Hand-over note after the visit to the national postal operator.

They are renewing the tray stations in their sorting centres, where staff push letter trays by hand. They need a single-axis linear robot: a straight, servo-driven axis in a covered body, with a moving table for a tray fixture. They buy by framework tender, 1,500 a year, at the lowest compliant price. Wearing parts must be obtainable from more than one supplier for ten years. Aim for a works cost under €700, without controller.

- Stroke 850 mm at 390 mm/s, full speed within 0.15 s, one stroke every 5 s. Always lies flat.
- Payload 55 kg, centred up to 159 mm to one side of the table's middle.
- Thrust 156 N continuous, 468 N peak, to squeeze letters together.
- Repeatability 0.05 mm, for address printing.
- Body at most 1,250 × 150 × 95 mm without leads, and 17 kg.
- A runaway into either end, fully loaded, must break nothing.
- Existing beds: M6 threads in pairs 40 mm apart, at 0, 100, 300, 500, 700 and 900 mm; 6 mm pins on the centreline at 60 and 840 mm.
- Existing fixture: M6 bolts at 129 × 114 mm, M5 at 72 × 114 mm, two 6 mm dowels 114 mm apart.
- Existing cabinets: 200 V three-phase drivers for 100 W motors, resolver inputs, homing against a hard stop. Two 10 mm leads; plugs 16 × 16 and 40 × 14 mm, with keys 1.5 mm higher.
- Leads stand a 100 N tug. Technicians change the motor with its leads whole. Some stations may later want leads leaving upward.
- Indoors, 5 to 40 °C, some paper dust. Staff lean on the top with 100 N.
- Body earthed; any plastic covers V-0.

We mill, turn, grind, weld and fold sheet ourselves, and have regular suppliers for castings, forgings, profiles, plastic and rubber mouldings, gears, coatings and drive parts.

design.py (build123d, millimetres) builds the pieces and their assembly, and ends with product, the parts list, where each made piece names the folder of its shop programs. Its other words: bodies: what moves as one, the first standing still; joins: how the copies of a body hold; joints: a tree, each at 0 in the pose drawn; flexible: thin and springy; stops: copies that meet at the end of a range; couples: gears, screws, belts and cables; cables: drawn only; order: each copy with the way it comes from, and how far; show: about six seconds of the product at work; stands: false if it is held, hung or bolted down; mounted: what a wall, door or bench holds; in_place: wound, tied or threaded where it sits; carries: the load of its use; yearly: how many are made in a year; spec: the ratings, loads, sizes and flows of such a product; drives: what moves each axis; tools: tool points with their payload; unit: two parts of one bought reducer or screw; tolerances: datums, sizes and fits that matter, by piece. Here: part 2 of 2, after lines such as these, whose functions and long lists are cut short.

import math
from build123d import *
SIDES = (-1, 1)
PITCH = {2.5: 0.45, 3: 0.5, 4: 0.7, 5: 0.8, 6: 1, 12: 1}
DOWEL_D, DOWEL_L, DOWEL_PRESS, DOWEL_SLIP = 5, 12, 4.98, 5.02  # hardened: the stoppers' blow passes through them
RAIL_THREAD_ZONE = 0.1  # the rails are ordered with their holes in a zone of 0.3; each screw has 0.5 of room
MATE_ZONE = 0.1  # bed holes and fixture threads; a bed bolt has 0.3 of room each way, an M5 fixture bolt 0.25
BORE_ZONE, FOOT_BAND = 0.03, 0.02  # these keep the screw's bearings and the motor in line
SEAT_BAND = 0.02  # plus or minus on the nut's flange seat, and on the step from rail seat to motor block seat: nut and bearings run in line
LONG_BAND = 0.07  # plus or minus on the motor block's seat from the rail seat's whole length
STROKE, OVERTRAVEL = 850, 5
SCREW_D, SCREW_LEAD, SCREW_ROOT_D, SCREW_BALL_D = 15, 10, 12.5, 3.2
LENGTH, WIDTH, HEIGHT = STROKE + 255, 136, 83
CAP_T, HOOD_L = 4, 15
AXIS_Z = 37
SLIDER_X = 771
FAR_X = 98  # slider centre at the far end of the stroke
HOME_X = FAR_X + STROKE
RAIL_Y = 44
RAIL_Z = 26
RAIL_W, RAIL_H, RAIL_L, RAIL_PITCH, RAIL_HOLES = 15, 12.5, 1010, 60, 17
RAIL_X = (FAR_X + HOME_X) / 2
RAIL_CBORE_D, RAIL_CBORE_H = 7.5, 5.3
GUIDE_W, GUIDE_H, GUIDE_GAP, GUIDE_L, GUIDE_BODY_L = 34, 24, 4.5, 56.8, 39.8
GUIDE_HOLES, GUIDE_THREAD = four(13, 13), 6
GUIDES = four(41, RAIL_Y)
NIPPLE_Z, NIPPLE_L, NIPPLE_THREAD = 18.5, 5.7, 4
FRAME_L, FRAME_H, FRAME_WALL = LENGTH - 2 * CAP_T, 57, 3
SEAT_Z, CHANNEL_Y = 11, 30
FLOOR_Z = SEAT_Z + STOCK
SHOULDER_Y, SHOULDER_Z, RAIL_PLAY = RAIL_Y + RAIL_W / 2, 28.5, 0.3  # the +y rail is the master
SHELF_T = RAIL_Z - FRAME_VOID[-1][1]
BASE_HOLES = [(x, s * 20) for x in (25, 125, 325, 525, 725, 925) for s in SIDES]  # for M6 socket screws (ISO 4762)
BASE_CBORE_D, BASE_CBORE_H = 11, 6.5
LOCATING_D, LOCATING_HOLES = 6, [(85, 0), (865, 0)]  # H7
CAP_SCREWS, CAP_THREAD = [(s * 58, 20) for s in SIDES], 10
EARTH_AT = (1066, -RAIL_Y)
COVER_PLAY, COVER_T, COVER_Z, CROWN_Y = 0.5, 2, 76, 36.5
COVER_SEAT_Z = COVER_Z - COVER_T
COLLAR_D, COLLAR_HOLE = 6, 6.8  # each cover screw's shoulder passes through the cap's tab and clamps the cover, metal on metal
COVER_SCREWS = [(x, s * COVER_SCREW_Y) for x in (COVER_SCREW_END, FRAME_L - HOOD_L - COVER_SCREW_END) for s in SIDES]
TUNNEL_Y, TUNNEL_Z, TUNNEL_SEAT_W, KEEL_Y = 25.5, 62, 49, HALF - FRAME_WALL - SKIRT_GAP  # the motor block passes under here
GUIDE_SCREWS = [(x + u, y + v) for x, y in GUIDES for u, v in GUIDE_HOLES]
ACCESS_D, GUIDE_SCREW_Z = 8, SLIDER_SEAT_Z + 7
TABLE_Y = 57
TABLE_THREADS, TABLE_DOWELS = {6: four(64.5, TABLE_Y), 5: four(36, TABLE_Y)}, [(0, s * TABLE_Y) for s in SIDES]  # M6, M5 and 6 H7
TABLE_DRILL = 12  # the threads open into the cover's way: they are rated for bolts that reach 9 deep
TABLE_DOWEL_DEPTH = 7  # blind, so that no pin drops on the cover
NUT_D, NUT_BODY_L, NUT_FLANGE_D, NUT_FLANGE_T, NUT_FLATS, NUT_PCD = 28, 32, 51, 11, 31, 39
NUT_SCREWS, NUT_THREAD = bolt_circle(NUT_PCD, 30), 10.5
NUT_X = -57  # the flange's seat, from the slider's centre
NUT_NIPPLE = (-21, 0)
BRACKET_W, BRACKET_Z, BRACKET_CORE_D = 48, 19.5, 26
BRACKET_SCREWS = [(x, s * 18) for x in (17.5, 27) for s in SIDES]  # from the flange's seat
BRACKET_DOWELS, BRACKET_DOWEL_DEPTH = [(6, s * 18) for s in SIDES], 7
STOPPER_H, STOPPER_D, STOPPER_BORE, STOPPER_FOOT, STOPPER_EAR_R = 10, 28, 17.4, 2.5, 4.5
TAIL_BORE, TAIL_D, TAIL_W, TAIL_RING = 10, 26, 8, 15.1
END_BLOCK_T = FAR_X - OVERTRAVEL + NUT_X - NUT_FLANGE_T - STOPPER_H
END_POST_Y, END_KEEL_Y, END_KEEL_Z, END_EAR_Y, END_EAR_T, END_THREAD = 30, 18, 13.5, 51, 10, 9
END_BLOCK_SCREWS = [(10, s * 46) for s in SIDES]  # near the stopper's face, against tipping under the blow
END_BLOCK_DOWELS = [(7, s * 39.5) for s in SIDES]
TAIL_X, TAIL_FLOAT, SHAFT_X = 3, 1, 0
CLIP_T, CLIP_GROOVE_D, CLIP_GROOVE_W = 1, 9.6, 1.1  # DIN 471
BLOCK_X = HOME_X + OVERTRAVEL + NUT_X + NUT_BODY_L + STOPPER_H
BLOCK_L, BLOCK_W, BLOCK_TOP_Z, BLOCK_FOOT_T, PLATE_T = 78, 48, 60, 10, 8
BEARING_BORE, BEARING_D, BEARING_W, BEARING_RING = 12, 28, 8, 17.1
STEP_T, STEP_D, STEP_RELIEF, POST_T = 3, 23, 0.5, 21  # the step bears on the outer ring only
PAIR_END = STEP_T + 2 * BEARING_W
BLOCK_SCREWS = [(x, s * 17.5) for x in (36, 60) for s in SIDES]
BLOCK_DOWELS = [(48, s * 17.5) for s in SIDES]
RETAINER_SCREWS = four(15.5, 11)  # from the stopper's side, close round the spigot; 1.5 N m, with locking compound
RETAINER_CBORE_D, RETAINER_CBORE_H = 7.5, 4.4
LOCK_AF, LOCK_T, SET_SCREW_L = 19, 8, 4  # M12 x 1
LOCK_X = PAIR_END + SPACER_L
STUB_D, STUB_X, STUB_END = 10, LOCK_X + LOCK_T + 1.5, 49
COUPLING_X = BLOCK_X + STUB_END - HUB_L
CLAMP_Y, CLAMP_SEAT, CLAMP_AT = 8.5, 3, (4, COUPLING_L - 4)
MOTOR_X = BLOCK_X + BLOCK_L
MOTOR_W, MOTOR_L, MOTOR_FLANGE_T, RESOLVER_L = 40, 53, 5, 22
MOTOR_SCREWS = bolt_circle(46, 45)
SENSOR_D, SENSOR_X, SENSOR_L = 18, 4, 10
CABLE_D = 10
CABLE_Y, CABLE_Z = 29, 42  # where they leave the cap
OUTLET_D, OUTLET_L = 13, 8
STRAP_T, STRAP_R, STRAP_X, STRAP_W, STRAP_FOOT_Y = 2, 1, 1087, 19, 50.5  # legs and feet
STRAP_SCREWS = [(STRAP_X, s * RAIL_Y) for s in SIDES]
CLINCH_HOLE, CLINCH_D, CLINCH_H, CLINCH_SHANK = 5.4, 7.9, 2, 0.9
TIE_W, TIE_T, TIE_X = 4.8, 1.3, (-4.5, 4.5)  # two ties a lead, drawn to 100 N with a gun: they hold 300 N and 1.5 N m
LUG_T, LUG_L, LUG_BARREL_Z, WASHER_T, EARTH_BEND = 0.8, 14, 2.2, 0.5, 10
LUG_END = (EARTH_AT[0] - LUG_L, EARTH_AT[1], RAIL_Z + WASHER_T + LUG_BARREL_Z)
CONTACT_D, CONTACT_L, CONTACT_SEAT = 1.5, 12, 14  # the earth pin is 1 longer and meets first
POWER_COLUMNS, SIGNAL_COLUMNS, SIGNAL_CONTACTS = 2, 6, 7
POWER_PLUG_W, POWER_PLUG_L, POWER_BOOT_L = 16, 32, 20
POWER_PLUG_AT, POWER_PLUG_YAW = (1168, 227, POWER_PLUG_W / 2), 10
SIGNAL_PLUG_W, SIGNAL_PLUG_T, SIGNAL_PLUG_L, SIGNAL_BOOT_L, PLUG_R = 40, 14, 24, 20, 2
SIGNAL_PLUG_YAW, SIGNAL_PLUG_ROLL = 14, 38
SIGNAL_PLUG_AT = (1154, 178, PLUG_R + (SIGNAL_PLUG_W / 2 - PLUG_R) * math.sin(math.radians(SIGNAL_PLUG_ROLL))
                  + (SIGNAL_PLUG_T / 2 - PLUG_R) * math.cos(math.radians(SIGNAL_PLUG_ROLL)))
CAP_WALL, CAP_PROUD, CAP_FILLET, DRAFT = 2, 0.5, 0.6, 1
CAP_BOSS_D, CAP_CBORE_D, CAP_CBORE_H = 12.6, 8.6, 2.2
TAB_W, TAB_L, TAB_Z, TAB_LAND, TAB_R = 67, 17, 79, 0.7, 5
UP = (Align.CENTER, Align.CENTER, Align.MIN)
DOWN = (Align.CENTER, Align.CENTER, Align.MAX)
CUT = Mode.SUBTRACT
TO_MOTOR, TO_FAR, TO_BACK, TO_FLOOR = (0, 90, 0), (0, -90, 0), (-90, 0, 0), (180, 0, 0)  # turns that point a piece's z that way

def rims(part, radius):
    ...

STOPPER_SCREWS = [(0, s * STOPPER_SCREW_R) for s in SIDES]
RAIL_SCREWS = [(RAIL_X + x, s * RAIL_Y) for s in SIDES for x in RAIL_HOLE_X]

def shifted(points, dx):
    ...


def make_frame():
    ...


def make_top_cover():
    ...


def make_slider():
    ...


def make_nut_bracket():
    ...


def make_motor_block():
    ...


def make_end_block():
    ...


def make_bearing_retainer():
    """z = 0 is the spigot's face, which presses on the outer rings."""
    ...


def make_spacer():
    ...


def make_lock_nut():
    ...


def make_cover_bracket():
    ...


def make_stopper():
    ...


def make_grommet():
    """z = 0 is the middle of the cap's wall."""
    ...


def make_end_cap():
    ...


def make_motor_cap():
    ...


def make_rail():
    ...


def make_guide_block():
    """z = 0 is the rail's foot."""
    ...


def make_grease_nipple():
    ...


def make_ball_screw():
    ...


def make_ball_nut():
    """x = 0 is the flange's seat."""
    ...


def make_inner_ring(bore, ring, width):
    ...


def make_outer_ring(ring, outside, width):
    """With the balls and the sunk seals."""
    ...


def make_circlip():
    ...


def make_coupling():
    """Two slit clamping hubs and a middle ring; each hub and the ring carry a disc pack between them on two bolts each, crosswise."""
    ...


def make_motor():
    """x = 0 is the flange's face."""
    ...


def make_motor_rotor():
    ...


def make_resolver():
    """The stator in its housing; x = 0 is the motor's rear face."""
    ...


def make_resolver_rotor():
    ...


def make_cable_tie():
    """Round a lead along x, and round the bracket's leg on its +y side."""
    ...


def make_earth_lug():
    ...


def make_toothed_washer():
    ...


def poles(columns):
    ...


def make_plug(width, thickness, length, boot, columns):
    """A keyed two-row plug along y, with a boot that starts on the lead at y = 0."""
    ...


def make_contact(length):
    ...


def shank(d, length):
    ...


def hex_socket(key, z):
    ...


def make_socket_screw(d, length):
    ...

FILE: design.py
def make_domed_screw(d, length, head_d, head_h, rim, key=0):
    """Pan, truss or button head: with a hexagon socket if a key is given, else a cross recess."""
    with BuildPart() as screw:
        with BuildSketch(Plane.XZ):
            with BuildLine():
                Polyline((0.45 * d, head_h), (0, head_h), (0, 0), (head_d / 2, 0), (head_d / 2, rim))
                RadiusArc((head_d / 2, rim), (0.45 * d, head_h), -0.6 * head_d)
            make_face()
        revolve(axis=Axis.Z)
        add(shank(d, length))
        if key:
            extrude(hex_socket(key, head_h), -0.6 * head_h, mode=CUT)
        else:
            with Locations(*[Location((0, 0, head_h), (0, 0, turn)) for turn in (0, 90)]):
                Box(1.1 * d, d / 4, 0.6 * head_h, align=DOWN, mode=CUT)
    return screw.part


def make_cover_screw():
    """A truss head on a shoulder as long as the tab is thick."""
    with BuildPart() as screw:
        add(make_domed_screw(4, 12, 9.4, 2.5, 0.5))
        Cylinder(COLLAR_D / 2, TAB_Z - COVER_Z, align=DOWN)
    return screw.part


def make_set_screw():
    with BuildPart() as screw:
        add(shank(3, SET_SCREW_L))
        extrude(hex_socket(1.5, 0), -1.5, mode=CUT)
    return screw.part


def make_dowel():
    with BuildPart() as dowel:
        Cylinder(DOWEL_D / 2, DOWEL_L, align=UP)
        chamfer(rims(dowel, DOWEL_D / 2), 0.4)
    return dowel.part


def make_clinch_nut():
    with BuildPart() as nut:
        Cylinder(CLINCH_D / 2, CLINCH_H, align=UP)
        Cylinder(CLINCH_HOLE / 2, CLINCH_SHANK, align=DOWN)
        Hole(2)
    return nut.part


FLANGE_X = SLIDER_X + NUT_X
GROMMET_X = FRAME_L + CAP_T - CAP_WALL / 2

if __name__ == "__main__":
    rail, guide_block, nipple, stopper, dowel = make_rail(), make_guide_block(), make_grease_nipple(), make_stopper(), make_dowel()
    inner_ring = make_inner_ring(BEARING_BORE, BEARING_RING, BEARING_W)
    outer_ring = make_outer_ring(BEARING_RING, BEARING_D, BEARING_W)
    cable_tie, clinch_nut, toothed_washer = make_cable_tie(), make_clinch_nut(), make_toothed_washer()
    m2_5x8, m4x10, m4x12, m4x16, m4x25 = (make_socket_screw(*size) for size in ((2.5, 8), (4, 10), (4, 12), (4, 16), (4, 25)))
    m5x20, m5x50, m6x20 = (make_socket_screw(*size) for size in ((5, 20), (5, 50), (6, 20)))
    pan_m3x8, pan_m4x8 = make_domed_screw(3, 8, 5.6, 2.4, 1.1), make_domed_screw(4, 8, 8, 3.1, 1.4)
    cover_screw, button_m4x10 = make_cover_screw(), make_domed_screw(4, 10, 7.6, 2.2, 0.35, key=2.5)
    power_plug = make_plug(POWER_PLUG_W, POWER_PLUG_W, POWER_PLUG_L, POWER_BOOT_L, POWER_COLUMNS)
    signal_plug = make_plug(SIGNAL_PLUG_W, SIGNAL_PLUG_T, SIGNAL_PLUG_L, SIGNAL_BOOT_L, SIGNAL_COLUMNS)
    contact = make_contact(CONTACT_L)
    power_end = Location(POWER_PLUG_AT, (0, 0, POWER_PLUG_YAW))
    signal_end = Location(SIGNAL_PLUG_AT, (0, 0, SIGNAL_PLUG_YAW)) * Rot(0, -SIGNAL_PLUG_ROLL, 0)
    *phases, earth = [power_end * Location((x, POWER_BOOT_L + POWER_PLUG_L - CONTACT_SEAT, z), TO_BACK) for x, z in poles(POWER_COLUMNS)]
    signals = [signal_end * Location((x, SIGNAL_BOOT_L + SIGNAL_PLUG_L - CONTACT_SEAT, z), TO_BACK) for x, z in poles(SIGNAL_COLUMNS)]
    pair = [Location((BLOCK_X + STEP_T + k * BEARING_W, 0, AXIS_Z), TO_MOTOR) for k in (0, 1)]
    guides = [Location((SLIDER_X + x, y, RAIL_Z), (0, 0, 0 if x > 0 else 180)) for x, y in GUIDES]

    assembly = Compound(children=[
        Location() * make_frame(),  # Frame-1
        Location((COVER_PLAY, 0, 0)) * make_top_cover(),  # Top cover-1
        Location((0, 0, 0), (0, 0, 180)) * make_end_cap(),  # End cap-1
        Location((FRAME_L, 0, 0)) * make_motor_cap(),  # Motor cap-1
        *[Location((x, y, TAB_Z)) * cover_screw for x, y in COVER_SCREWS],  # Cover screw
        *[Location((CAP_CBORE_H - CAP_T, y, z), TO_FAR) * button_m4x10 for y, z in CAP_SCREWS],  # Cap screw
        *[Location((FRAME_L + CAP_T - CAP_CBORE_H, y, z), TO_MOTOR) * button_m4x10 for y, z in CAP_SCREWS],  # Cap screw

        *[Location((RAIL_X, s * RAIL_Y, RAIL_Z)) * rail for s in SIDES],  # Rail
        *[Location((x, y, RAIL_Z + RAIL_H - RAIL_CBORE_H)) * m4x16 for x, y in RAIL_SCREWS],  # Rail screw
        *[place * guide_block for place in guides],  # Guide block
        *[place * Location((GUIDE_L / 2, 0, NIPPLE_Z), TO_MOTOR) * nipple for place in guides],  # Grease nipple
        Location((SLIDER_X, 0, 0)) * make_slider(),  # Slider-1
        *[Location((SLIDER_X + x, y, GUIDE_SCREW_Z)) * m4x12 for x, y in GUIDE_SCREWS],  # Slider screw
        Location((FLANGE_X, 0, 0)) * make_nut_bracket(),  # Nut bracket-1
        *[Location((FLANGE_X + x, y, TUNNEL_Z - DOWEL_L / 2)) * dowel for x, y in BRACKET_DOWELS],  # Dowel
        *[Location((FLANGE_X + x, y, BRACKET_Z), TO_FLOOR) * m5x50 for x, y in BRACKET_SCREWS],  # Nut bracket screw

        Location((0, 0, AXIS_Z)) * make_ball_screw(),  # Ball screw-1
        Location((FLANGE_X, 0, AXIS_Z)) * make_ball_nut(),  # Ball nut-1
        *[Location((FLANGE_X - NUT_FLANGE_T, y, AXIS_Z + z), TO_FAR) * m5x20 for y, z in NUT_SCREWS],  # Flange screw
        Location((FLANGE_X - NUT_FLANGE_T, NUT_NIPPLE[0], AXIS_Z), TO_FAR) * nipple,  # Grease nipple-5

        Location() * make_end_block(),  # End block-1
        *[Location((x, y, RAIL_Z + END_EAR_T)) * m5x20 for x, y in END_BLOCK_SCREWS],  # End block screw
        Location((TAIL_X, 0, AXIS_Z), TO_MOTOR) * make_inner_ring(TAIL_BORE, TAIL_RING, TAIL_W),  # Floating bearing inner ring-1
        Location((TAIL_X, 0, AXIS_Z), TO_MOTOR) * make_outer_ring(TAIL_RING, TAIL_D, TAIL_W),  # Floating bearing outer ring-1
        Location((TAIL_X - CLIP_T, 0, AXIS_Z), TO_MOTOR) * make_circlip(),  # Circlip-1
        Location((END_BLOCK_T, 0, AXIS_Z), TO_MOTOR) * stopper,  # Stopper-1
        *[Location((END_BLOCK_T + STOPPER_FOOT, y, AXIS_Z + z), TO_MOTOR) * pan_m3x8 for y, z in STOPPER_SCREWS],  # Stopper screw

        Location((BLOCK_X, 0, 0)) * make_motor_block(),  # Motor block-1
        *[Location((BLOCK_X + x, y, SEAT_Z - DOWEL_L / 2)) * dowel for x, y in BLOCK_DOWELS],  # Dowel
        *[Location((BLOCK_X + x, y, SEAT_Z + BLOCK_FOOT_T)) * m6x20 for x, y in BLOCK_SCREWS],  # Motor block screw
        *[Location((x, y, RAIL_Z - DOWEL_L / 2)) * dowel for x, y in END_BLOCK_DOWELS],  # Dowel
        Location((BLOCK_X, 0, AXIS_Z), TO_FAR) * stopper,  # Stopper-2
        *[Location((BLOCK_X - STOPPER_FOOT, y, AXIS_Z + z), TO_FAR) * pan_m3x8 for y, z in STOPPER_SCREWS],  # Stopper screw
        *[place * inner_ring for place in pair],  # Fixed bearing inner ring
        *[place * outer_ring for place in pair],  # Fixed bearing outer ring
        Location((BLOCK_X + PAIR_END, 0, AXIS_Z), TO_MOTOR) * make_bearing_retainer(),  # Bearing retainer-1
        *[Location((BLOCK_X + RETAINER_CBORE_H, y, AXIS_Z + z), TO_FAR) * m4x25 for y, z in RETAINER_SCREWS],  # Retainer screw
        Location((BLOCK_X + PAIR_END, 0, AXIS_Z), TO_MOTOR) * make_spacer(),  # Spacer-1
        Location((BLOCK_X + LOCK_X, 0, AXIS_Z), (0, 90, 90)) * make_lock_nut(),  # Lock nut-1
        Location((BLOCK_X + LOCK_X + LOCK_T / 2, 0, AXIS_Z + BEARING_BORE / 2 + SET_SCREW_L)) * make_set_screw(),  # Set screw-1

        Location((COUPLING_X, 0, AXIS_Z), TO_MOTOR) * make_coupling(),  # Coupling-1
        *[Location((COUPLING_X + x, CLAMP_Y, AXIS_Z + CLAMP_SEAT)) * m2_5x8 for x in CLAMP_AT],  # Clamp screw
        Location((MOTOR_X, 0, AXIS_Z)) * make_motor(),  # Motor-1
        Location((MOTOR_X, 0, AXIS_Z)) * make_motor_rotor(),  # Motor rotor-1
        Location((MOTOR_X + MOTOR_L, 0, AXIS_Z)) * make_resolver(),  # Resolver-1
        Location((MOTOR_X + MOTOR_L + SENSOR_X, 0, AXIS_Z)) * make_resolver_rotor(),  # Resolver rotor-1
        *[Location((MOTOR_X + MOTOR_FLANGE_T, y, AXIS_Z + z), TO_MOTOR) * m4x12 for y, z in MOTOR_SCREWS],  # Motor screw

        Location((STRAP_X, 0, 0)) * make_cover_bracket(),  # Cover bracket-1
        *[Location((x, y, COVER_SEAT_Z - STRAP_T), TO_FLOOR) * clinch_nut for x, y in COVER_SCREWS[2:]],  # Clinch nut
        *[Location((x, y, RAIL_Z + STRAP_T + WASHER_T)) * m4x10 for x, y in STRAP_SCREWS],  # Cover bracket screw
        Location((*EARTH_AT, RAIL_Z)) * toothed_washer,  # Toothed washer-1
        *[Location((x, y, RAIL_Z + STRAP_T)) * toothed_washer for x, y in STRAP_SCREWS],  # Toothed washer
        Location((*EARTH_AT, RAIL_Z + WASHER_T), (0, 0, 180)) * make_earth_lug(),  # Earth lug-1
        Location((*EARTH_AT, RAIL_Z + WASHER_T + LUG_T)) * pan_m4x8,  # Earth screw-1
        *[Location((STRAP_X + x, s * CABLE_Y, CABLE_Z), (0, 0, 90 - s * 90)) * cable_tie for s in SIDES for x in TIE_X],  # Cable tie
        Location((GROMMET_X, 0, CABLE_Z), TO_MOTOR) * make_grommet(),  # Grommet-1
        power_end * power_plug,  # Power plug-1
        *[place * contact for place in phases],  # Phase pin
        earth * make_contact(CONTACT_L + 1),  # Earth pin-1
        signal_end * signal_plug,  # Resolver plug-1
        *[place * contact for place in signals[:SIGNAL_CONTACTS]],  # Signal pin
    ])


def copies(name, last, first=1):
    return [f"{name}-{k}" for k in range(first, last + 1)]


def made(folder, material, finish, **more):
    return {"folder": folder, "material": material, "finish": finish, **more}


def thread(d, start, end, male=False):
    return {"male": male, "d": d, "pitch": PITCH[d], "from": start, "to": end}


def put(names, way, travel):
    return {"put": names, "from": way, "travel": travel}


def held(datums, features):
    return {"general": "ISO 2768-mK", "datums": datums, "features": features}


def bore_seat(x):
    return {"at": [x, 0, AXIS_Z], "size": "H7", "position": BORE_ZONE}


def heading(yaw):
    return [-math.sin(math.radians(yaw)), math.cos(math.radians(yaw)), 0]


ABOVE, BELOW, MOTOR_END, FAR_END = [0, 0, 1], [0, 0, -1], [1, 0, 0], [-1, 0, 0]
EXTRUSION, SILVER, BLUE, BLACK = "aluminium 6063-T6", "aluminium", "#79aad2 plastic", "blackened steel"
SERVO = "AC servo motor 100 W 200 V 1.1 A, 0.32 N m, 3600 rpm, 40 mm flange, with resolver"
BALL_SCREW = "ball screw 15 x 10, rolled, class C7, with flanged nut and machined ends"
POWER_PLUG = "keyed plug, 4 poles (U, V, W, earth), 250 V 5 A, with boot"
SIGNAL_PLUG = "keyed signal plug, 12 poles, with hood; three pairs and the shield fitted"
ANGULAR = "angular contact ball bearing 7001 2RZ, 12 x 28 x 8, sealed on both sides, greased for life, matched for preload"

product = {
    "name": "Single-axis linear robot F14, 850 mm stroke",
    "yearly": 1500,
    "pieces": {
        "Frame": made("frame", EXTRUSION, SILVER),
        "Top cover": made("top_cover", EXTRUSION, SILVER),
        "Slider": made("slider", EXTRUSION, SILVER),
        "Nut bracket": made("nut_bracket", EXTRUSION, SILVER),
        "Motor block": made("motor_block", EXTRUSION, SILVER),
        "End block": made("end_block", "aluminium 6061-T6", "black anodised aluminium"),
        "Bearing retainer": made("bearing_retainer", "steel C45", BLACK),
        "Spacer": made("spacer", "steel C45", BLACK),
        "Lock nut": made("lock_nut", "steel C45", BLACK),
        "Cover bracket": made("cover_bracket", "steel DC01", "zinc steel"),
        "End cap": made("end_cap", "ABS V0", BLUE),
        "Motor cap": made("motor_cap", "ABS V0", BLUE),
        "Stopper": made("stopper", "TPU", "#c8681e plastic"),
        "Grommet": made("grommet", "rubber NBR", "black rubber"),
        "Rail": {"bought": "linear guide rail, size 15, 1010 long, M4 holes at 60, black chromed", "material": "steel", "finish": BLACK, "grams": 1230},
        "Guide block": {"bought": "linear guide block, size 15, four ball rows, 26 x 26 holes, with end seals", "material": "steel", "finish": "steel", "grams": 160,
                        "threads": [*[thread(4, [x, y, GUIDE_H], [x, y, GUIDE_H - GUIDE_THREAD]) for x, y in GUIDE_HOLES],
                                    thread(4, [GUIDE_L / 2, 0, NIPPLE_Z], [GUIDE_L / 2 - NIPPLE_THREAD - 1.5, 0, NIPPLE_Z])]},
        "Grease nipple": {"bought": "grease nipple M4, straight", "material": "brass", "finish": "brass", "grams": 1.5,
                          "threads": [thread(4, [0, 0, 0], [0, 0, -NIPPLE_THREAD], True)]},
        "Ball screw": {"bought": BALL_SCREW, "material": "steel", "finish": "steel", "grams": 1250,
                       "threads": [thread(12, [BLOCK_X + LOCK_X - 3, 0, 0], [BLOCK_X + STUB_X, 0, 0], True)]},
        "Ball nut": {"bought": BALL_SCREW, "material": "steel", "finish": "steel", "grams": 210,
                     "threads": [thread(4, [-NUT_FLANGE_T, *NUT_NIPPLE], [NIPPLE_THREAD + 1.5 - NUT_FLANGE_T, *NUT_NIPPLE])]},
        "Fixed bearing inner ring": {"bought": ANGULAR, "material": "steel", "finish": "steel", "grams": 7},
        "Fixed bearing outer ring": {"bought": ANGULAR, "material": "steel", "finish": "steel", "grams": 15},
        "Floating bearing inner ring": {"bought": "BEARING 6000"},
        "Floating bearing outer ring": {"bought": "BEARING 6000"},
        "Circlip": {"bought": "circlip DIN 471 10 x 1", "material": "spring steel", "finish": BLACK, "grams": 0.4, "flexible": True},
        "Coupling": {"bought": "double disc coupling 26 x 32, clamping hubs, bores 8 and 10, 2 N m, for 0.15 of offset", "material": "aluminium", "finish": SILVER, "grams": 36,
                     "threads": [thread(2.5, [0.5, CLAMP_Y, z], [8, CLAMP_Y, z]) for z in CLAMP_AT]},
        "Motor": {"bought": SERVO, "material": "steel", "finish": "black paint", "grams": 340},
        "Motor rotor": {"bought": SERVO, "material": "steel", "finish": "steel", "grams": 90},
        "Resolver": {"bought": SERVO, "material": "aluminium", "finish": "dark grey paint", "grams": 70},
        "Resolver rotor": {"bought": SERVO, "material": "steel", "finish": "copper", "grams": 15},
        "Power plug": {"bought": POWER_PLUG, "material": "PA6", "finish": "black plastic", "grams": 13},
        "Phase pin": {"bought": POWER_PLUG, "material": "brass", "finish": "brass", "grams": 0.2},
        "Earth pin": {"bought": POWER_PLUG, "material": "brass", "finish": "brass", "grams": 0.2},
        "Resolver plug": {"bought": SIGNAL_PLUG, "material": "PA6", "finish": "black plastic", "grams": 22},
        "Signal pin": {"bought": SIGNAL_PLUG, "material": "brass", "finish": "brass", "grams": 0.2},
        "Cable tie": {"bought": "cable tie 4.8 x 120, 220 N, heat stabilised", "material": "PA6", "finish": "white plastic", "grams": 0.7, "flexible": True},
        "Earth lug": {"bought": "ring terminal M4, 1.25 mm2", "material": "copper", "finish": "zinc steel", "grams": 1},
        "Toothed washer": {"bought": "toothed lock washer DIN 6797 A 4.3", "material": "spring steel", "finish": "zinc steel", "grams": 0.1},
        # Cover screws are tightened to 1 N m on their shoulders; cap and stopper screws clamp plastic lightly. All have a nylon locking patch.
        "Cover screw": {"bought": "truss head shoulder screw M4x9, shoulder 6 x 3, cross recess", "material": "stainless steel", "finish": "stainless steel", "grams": 2.3,
                        "threads": [thread(4, [0, 0, COVER_Z - TAB_Z], [0, 0, -12], True)]},
        "Cap screw": {"bought": "ISO7380 M4x10"},
        "Rail screw": {"bought": "ISO4762 M4x16"},
        "Slider screw": {"bought": "ISO4762 M4x12", "finish": BLACK},
        "Nut bracket screw": {"bought": "ISO4762 M5x50"},
        "Flange screw": {"bought": "ISO4762 M5x20"},
        "End block screw": {"bought": "ISO4762 M5x20"},
        "Motor block screw": {"bought": "ISO4762 M6x20"},
        "Retainer screw": {"bought": "ISO4762 M4x25"},
        "Motor screw": {"bought": "ISO4762 M4x12"},
        "Cover bracket screw": {"bought": "ISO4762 M4x10"},
        "Clamp screw": {"bought": "ISO4762 M2.5x8"},
        "Stopper screw": {"bought": "ISO7045 M3x8"},
        "Earth screw": {"bought": "ISO7045 M4x8"},
        "Set screw": {"bought": "ISO4026 M3x4"},  # brass-tipped, to spare the shaft's thread
        "Dowel": {"bought": "dowel pin ISO 8734 5 x 12, hardened", "material": "steel", "finish": "steel", "grams": 1.8},
        "Clinch nut": {"bought": "CLINCH M4"},
    },
    "bodies": {
        "frame": ["Frame-1"],
        "slider": ["Slider-1", "Nut bracket-1", "Ball nut-1", *copies("Guide block", 4), *copies("Grease nipple", 5), *copies("Slider screw", 16),
                   *copies("Dowel", 2), *copies("Nut bracket screw", 4), *copies("Flange screw", 4)],
        "screw": ["Ball screw-1", "Floating bearing inner ring-1", "Circlip-1", *copies("Fixed bearing inner ring", 2), "Spacer-1", "Lock nut-1",
                  "Set screw-1", "Coupling-1", *copies("Clamp screw", 2), "Motor rotor-1", "Resolver rotor-1"],
    },
    "joins": [
        *[[pin, "Slider-1", "press"] for pin in copies("Dowel", 2)],
        *[[pin, "Frame-1", "press"] for pin in copies("Dowel", 6, 3)],
        *[[nut, "Cover bracket-1", "press"] for nut in copies("Clinch nut", 2)],  # clinched: the sheet flows into the shank's undercut
        *[[tie, "Cover bracket-1", "tie"] for tie in copies("Cable tie", 4)],  # closed by its own ratchet round lead and leg
        ["Coupling-1", "Ball screw-1", "clamp"],
        ["Coupling-1", "Motor rotor-1", "clamp"],
    ],
    # The frame is measured from the master rail's seat and shoulder, each bearing block from its foot and the nut bracket from its top, and all three from their two dowel holes.
    # The slider is measured from a land, its round pin hole and its slot.
    "tolerances": {
        "Frame": held([[RAIL_X + RAIL_PITCH / 2, RAIL_Y, RAIL_Z], [RAIL_X, SHOULDER_Y, RAIL_Z + 1], [*shifted(BLOCK_DOWELS, BLOCK_X)[0], SEAT_Z / 2]],
                      [*[{"at": [x, y, RAIL_Z - SHELF_T / 2], "position": RAIL_THREAD_ZONE} for x, y in RAIL_SCREWS],
                       {"at": [BLOCK_X + BLOCK_L / 2, 0, SEAT_Z], "place": LONG_BAND},
                       *[{"at": [x, y, (FLOOR_Z - BASE_CBORE_H) / 2], "position": MATE_ZONE} for x, y in BASE_HOLES],
                       {"at": [*LOCATING_HOLES[0], FLOOR_Z / 2], "size": "H7", "position": MATE_ZONE},
                       {"at": [LOCATING_HOLES[1][0], LOCATING_D / 2, FLOOR_Z / 2], "place": MATE_ZONE / 2}]),
        "Slider": held([[14, TABLE_Y, HEIGHT], [*TABLE_DOWELS[0], HEIGHT - TABLE_DOWEL_DEPTH / 2], [LOCATING_D / 2, TABLE_Y, HEIGHT - TABLE_DOWEL_DEPTH / 2]],
                       [{"at": [x, y, HEIGHT - TABLE_DRILL / 2], "position": MATE_ZONE} for places in TABLE_THREADS.values() for x, y in places]),
        "Nut bracket": held([[NUT_BODY_L / 2, 0, TUNNEL_Z], *[[x, y, TUNNEL_Z - BRACKET_DOWEL_DEPTH / 2] for x, y in BRACKET_DOWELS]],
                            [{"at": [0, NUT_PCD / 2, AXIS_Z], "place": SEAT_BAND}]),
        "Motor block": held([[BLOCK_L / 2, 0, SEAT_Z], *[[x, y, SEAT_Z + BLOCK_FOOT_T / 2] for x, y in BLOCK_DOWELS]],
                            [bore_seat(STEP_T + BEARING_W), bore_seat(BLOCK_L - PLATE_T / 2), {"at": [BLOCK_L / 2, 0, SEAT_Z], "place": FOOT_BAND}]),
        "End block": held([[END_BLOCK_T / 2, END_POST_Y + 3, RAIL_Z], *[[x, y, RAIL_Z + END_EAR_T / 2] for x, y in END_BLOCK_DOWELS]],
                          [bore_seat(TAIL_X + TAIL_W / 2)]),
    },
    "joints": [
        {"name": "slide", "type": "slide", "on": "frame", "moves": "slider", "at": [SLIDER_X, 0, AXIS_Z], "axis": [1, 0, 0],
         "range": [FAR_X - OVERTRAVEL - SLIDER_X, HOME_X + OVERTRAVEL - SLIDER_X]},
        {"name": "screw", "type": "hinge", "on": "frame", "moves": "screw", "at": [BLOCK_X + STEP_T + BEARING_W, 0, AXIS_Z], "axis": [1, 0, 0]},
    ],
    "stops": [
        {"joint": "slide", "at": FAR_X - OVERTRAVEL - SLIDER_X, "between": ["Ball nut-1", "Stopper-1"]},
        {"joint": "slide", "at": HOME_X + OVERTRAVEL - SLIDER_X, "between": ["Ball nut-1", "Stopper-2"]},
    ],
    "couples": [{"follows": "screw", "drive": "slide", "ratio": -360 / SCREW_LEAD, "between": ["Ball screw-1", "Ball nut-1"], "unit": True}],
    "drives": [{"joint": "slide", "by": ["Motor-1", "Motor rotor-1"], "rated": 156, "peak": 468, "speed": 390, "brake": False}],
    "tools": [{"on": "Slider-1", "at": [SLIDER_X, 0, HEIGHT], "payload_kg": 55}],
    "carries": [{"on": ["Slider-1"], "newtons": 540}],
    "stands": False, "mounted": ["Frame-1"],  # in use, twelve M6 bolts hold it to the machine's bed
    # Electrics. Driver, fuse, travel limits and stop button are in the separate controller; its stop circuit has the driver brake the table to rest, and cuts the motor rail 0.2 s after the signal in any case.
    #   Motor rail: 200 V three-phase from the controller's 100 W driver, 1.1 A rated, 3.3 A peak:
    #     Power plug-1, lead of 4 x 0.75 mm2 (U, V, W, earth), Motor-1.
    #   Resolver rail: 7 V at 10 kHz, 50 mA, from the controller's resolver input, which reads sine and cosine at 16384 counts a turn:
    #     Resolver plug-1, lead of three shielded pairs of 0.2 mm2, Resolver-1.
    #   Earth: the power lead's earth core ends on the motor's case; a wire of 1.25 mm2 goes on to Earth lug-1 on the frame.
    #     The frame's seats and the cover's seat on its bracket are masked in anodising, and the cover screws' shoulders
    #     press cover on bracket with no plastic between, which earths both.
    #   There is no brake, fan or home switch: homing runs against Stopper-2.
    "cables": [
        {"d": CABLE_D, "finish": "black rubber", "through": [
            ["frame", [MOTOR_X + MOTOR_L, -CABLE_Y, CABLE_Z], MOTOR_END],
            ["frame", [GROMMET_X + 4, -CABLE_Y, CABLE_Z], MOTOR_END],
            ["frame", [1161, 30, 14], [0.25, 1, -0.2]],
            ["frame", [1184, 140, 8], [0.05, 1, 0]],
            ["frame", POWER_PLUG_AT, heading(POWER_PLUG_YAW)]]},
        {"d": CABLE_D, "finish": "black rubber", "through": [
            ["frame", [MOTOR_X + MOTOR_L + OUTLET_L, CABLE_Y, CABLE_Z], MOTOR_END],
            ["frame", [GROMMET_X + 4, CABLE_Y, CABLE_Z], MOTOR_END],
            ["frame", [1160, 88, 18], [0.1, 1, -0.15]],
            ["frame", SIGNAL_PLUG_AT, heading(SIGNAL_PLUG_YAW)]]},
        {"d": 2.5, "finish": "green plastic", "through": [
            ["frame", [MOTOR_X + MOTOR_L - OUTLET_L, -CABLE_Y, CABLE_Z], FAR_END],
            ["frame", [LUG_END[0], -CABLE_Y, CABLE_Z], FAR_END],
            ["frame", [LUG_END[0] - EARTH_BEND, (LUG_END[1] - CABLE_Y) / 2, (LUG_END[2] + CABLE_Z) / 2], [0, LUG_END[1] + CABLE_Y, LUG_END[2] - CABLE_Z]],
            ["frame", LUG_END, MOTOR_END]]},
    ],
    "order": [
        {"put": ["Frame-1"]},
        put(copies("Rail", 2), ABOVE, 40),
        put(copies("Rail screw", 2 * RAIL_HOLES), ABOVE, 45),
        put(copies("Guide block", 2), MOTOR_END, 400),
        put(copies("Guide block", 4, 3), MOTOR_END, 320),
        put(copies("Grease nipple", 2), FAR_END, 10),
        put(copies("Grease nipple", 4, 3), MOTOR_END, 10),
        {"group": "carriage", "steps": [
            {"put": ["Slider-1"]},
            put(copies("Dowel", 2), BELOW, 20),
            put(["Nut bracket-1"], BELOW, 20),
            put(copies("Nut bracket screw", 4), BELOW, 55)]},
        put(["@carriage"], ABOVE, 50),
        put(copies("Slider screw", 16), ABOVE, 40),  # the master blocks' first, with the lip pushed against them
        {"group": "fixed end", "steps": [
            {"put": ["Motor block-1"]},
            put(["Fixed bearing inner ring-1", "Fixed bearing outer ring-1"], MOTOR_END, 80),
            put(["Fixed bearing inner ring-2", "Fixed bearing outer ring-2"], MOTOR_END, 80),
            {"put": ["Bearing retainer-1"], "path": [[3, 0, 0], [0, 0, 45]]},
            put(copies("Retainer screw", 4), FAR_END, 30),
            put(["Stopper-2"], FAR_END, 10),
            put(copies("Stopper screw", 4, 3), FAR_END, 15)]},
        put(copies("Dowel", 4, 3), ABOVE, 60),
        put(["@fixed end"], ABOVE, 55),
        put(copies("Motor block screw", 4), ABOVE, 60),
        {"group": "ball screw", "steps": [{"put": ["Ball screw-1", "Ball nut-1"]}, put(["Grease nipple-5"], FAR_END, 10)]},
        put(["@ball screw"], FAR_END, LENGTH),
        put(["Spacer-1"], MOTOR_END, 65),
        put(["Lock nut-1"], MOTOR_END, 60),
        put(["Set screw-1"], ABOVE, 20),
        put(copies("Flange screw", 4), FAR_END, 30),  # tightened with the slider at home
        {"group": "far end", "steps": [
            {"put": ["End block-1"]},
            put(["Stopper-1"], MOTOR_END, 10),
            put(copies("Stopper screw", 2), MOTOR_END, 15)]},
        put(["@far end"], FAR_END, 30),
        put(copies("Dowel", 6, 5), ABOVE, 60),
        put(copies("End block screw", 2), ABOVE, 45),
        put(["Floating bearing inner ring-1", "Floating bearing outer ring-1"], FAR_END, 20),
        put(["Circlip-1"], FAR_END, 10),
        put(["Coupling-1"], MOTOR_END, 130),
        put(["Motor-1", "Motor rotor-1", "Resolver-1", "Resolver rotor-1"], MOTOR_END, 115),
        put(copies("Motor screw", 4), MOTOR_END, 95),
        put(copies("Clamp screw", 2), ABOVE, 30),
        # The plugs come on the motor's leads, and are passed through the cap's window as it goes on
        put(["Power plug-1", *copies("Phase pin", 3), "Earth pin-1"], ABOVE, 40),
        put(["Resolver plug-1", *copies("Signal pin", SIGNAL_CONTACTS)], ABOVE, 40),
        put(["Toothed washer-1"], ABOVE, 35),
        put(["Earth lug-1"], ABOVE, 35),
        put(["Earth screw-1"], ABOVE, 40),
        {"group": "cover bracket", "steps": [{"put": ["Cover bracket-1"]}, put(copies("Clinch nut", 2), BELOW, 50)]},
        put(["@cover bracket"], ABOVE, 40),
        put(copies("Toothed washer", 3, 2), ABOVE, 45),  # they lock the screws, whose grip on the sheet is short
        put(copies("Cover bracket screw", 2), ABOVE, 45),
        {"put": copies("Cable tie", 4), "in_place": "tied"},
        put(["Top cover-1"], FAR_END, LENGTH),
        put(["End cap-1"], FAR_END, 25),
        put(["Motor cap-1"], MOTOR_END, 40),
        put(copies("Cover screw", 4), ABOVE, 15),
        put(copies("Cap screw", 2), FAR_END, 15),
        put(copies("Cap screw", 4, 3), MOTOR_END, 15),
        put(["Grommet-1"], MOTOR_END, 10),
    ],
    "show": [
        {"move": {"slide": HOME_X - SLIDER_X}, "seconds": 0.8},
        {"move": {"slide": FAR_X - SLIDER_X}, "seconds": 3.5},
        {"move": {"slide": -340}, "seconds": 1.4},
        {"move": {"slide": 0}, "seconds": 1.4},
    ],
    "spec": {"size": [None, None, HEIGHT], "grams": 15200, "volts": 200, "watts": 100,
             "mates": [["Slider-1", "M6"], ["Slider-1", "M5"]],
             # peak thrust, and the rated load at its rated overhang
             "loads": [{"joint": "slide", "newtons": 468}, {"on": "Slider-1", "newtons": 540, "way": BELOW, "at": [SLIDER_X, -159, HEIGHT]}]},
}
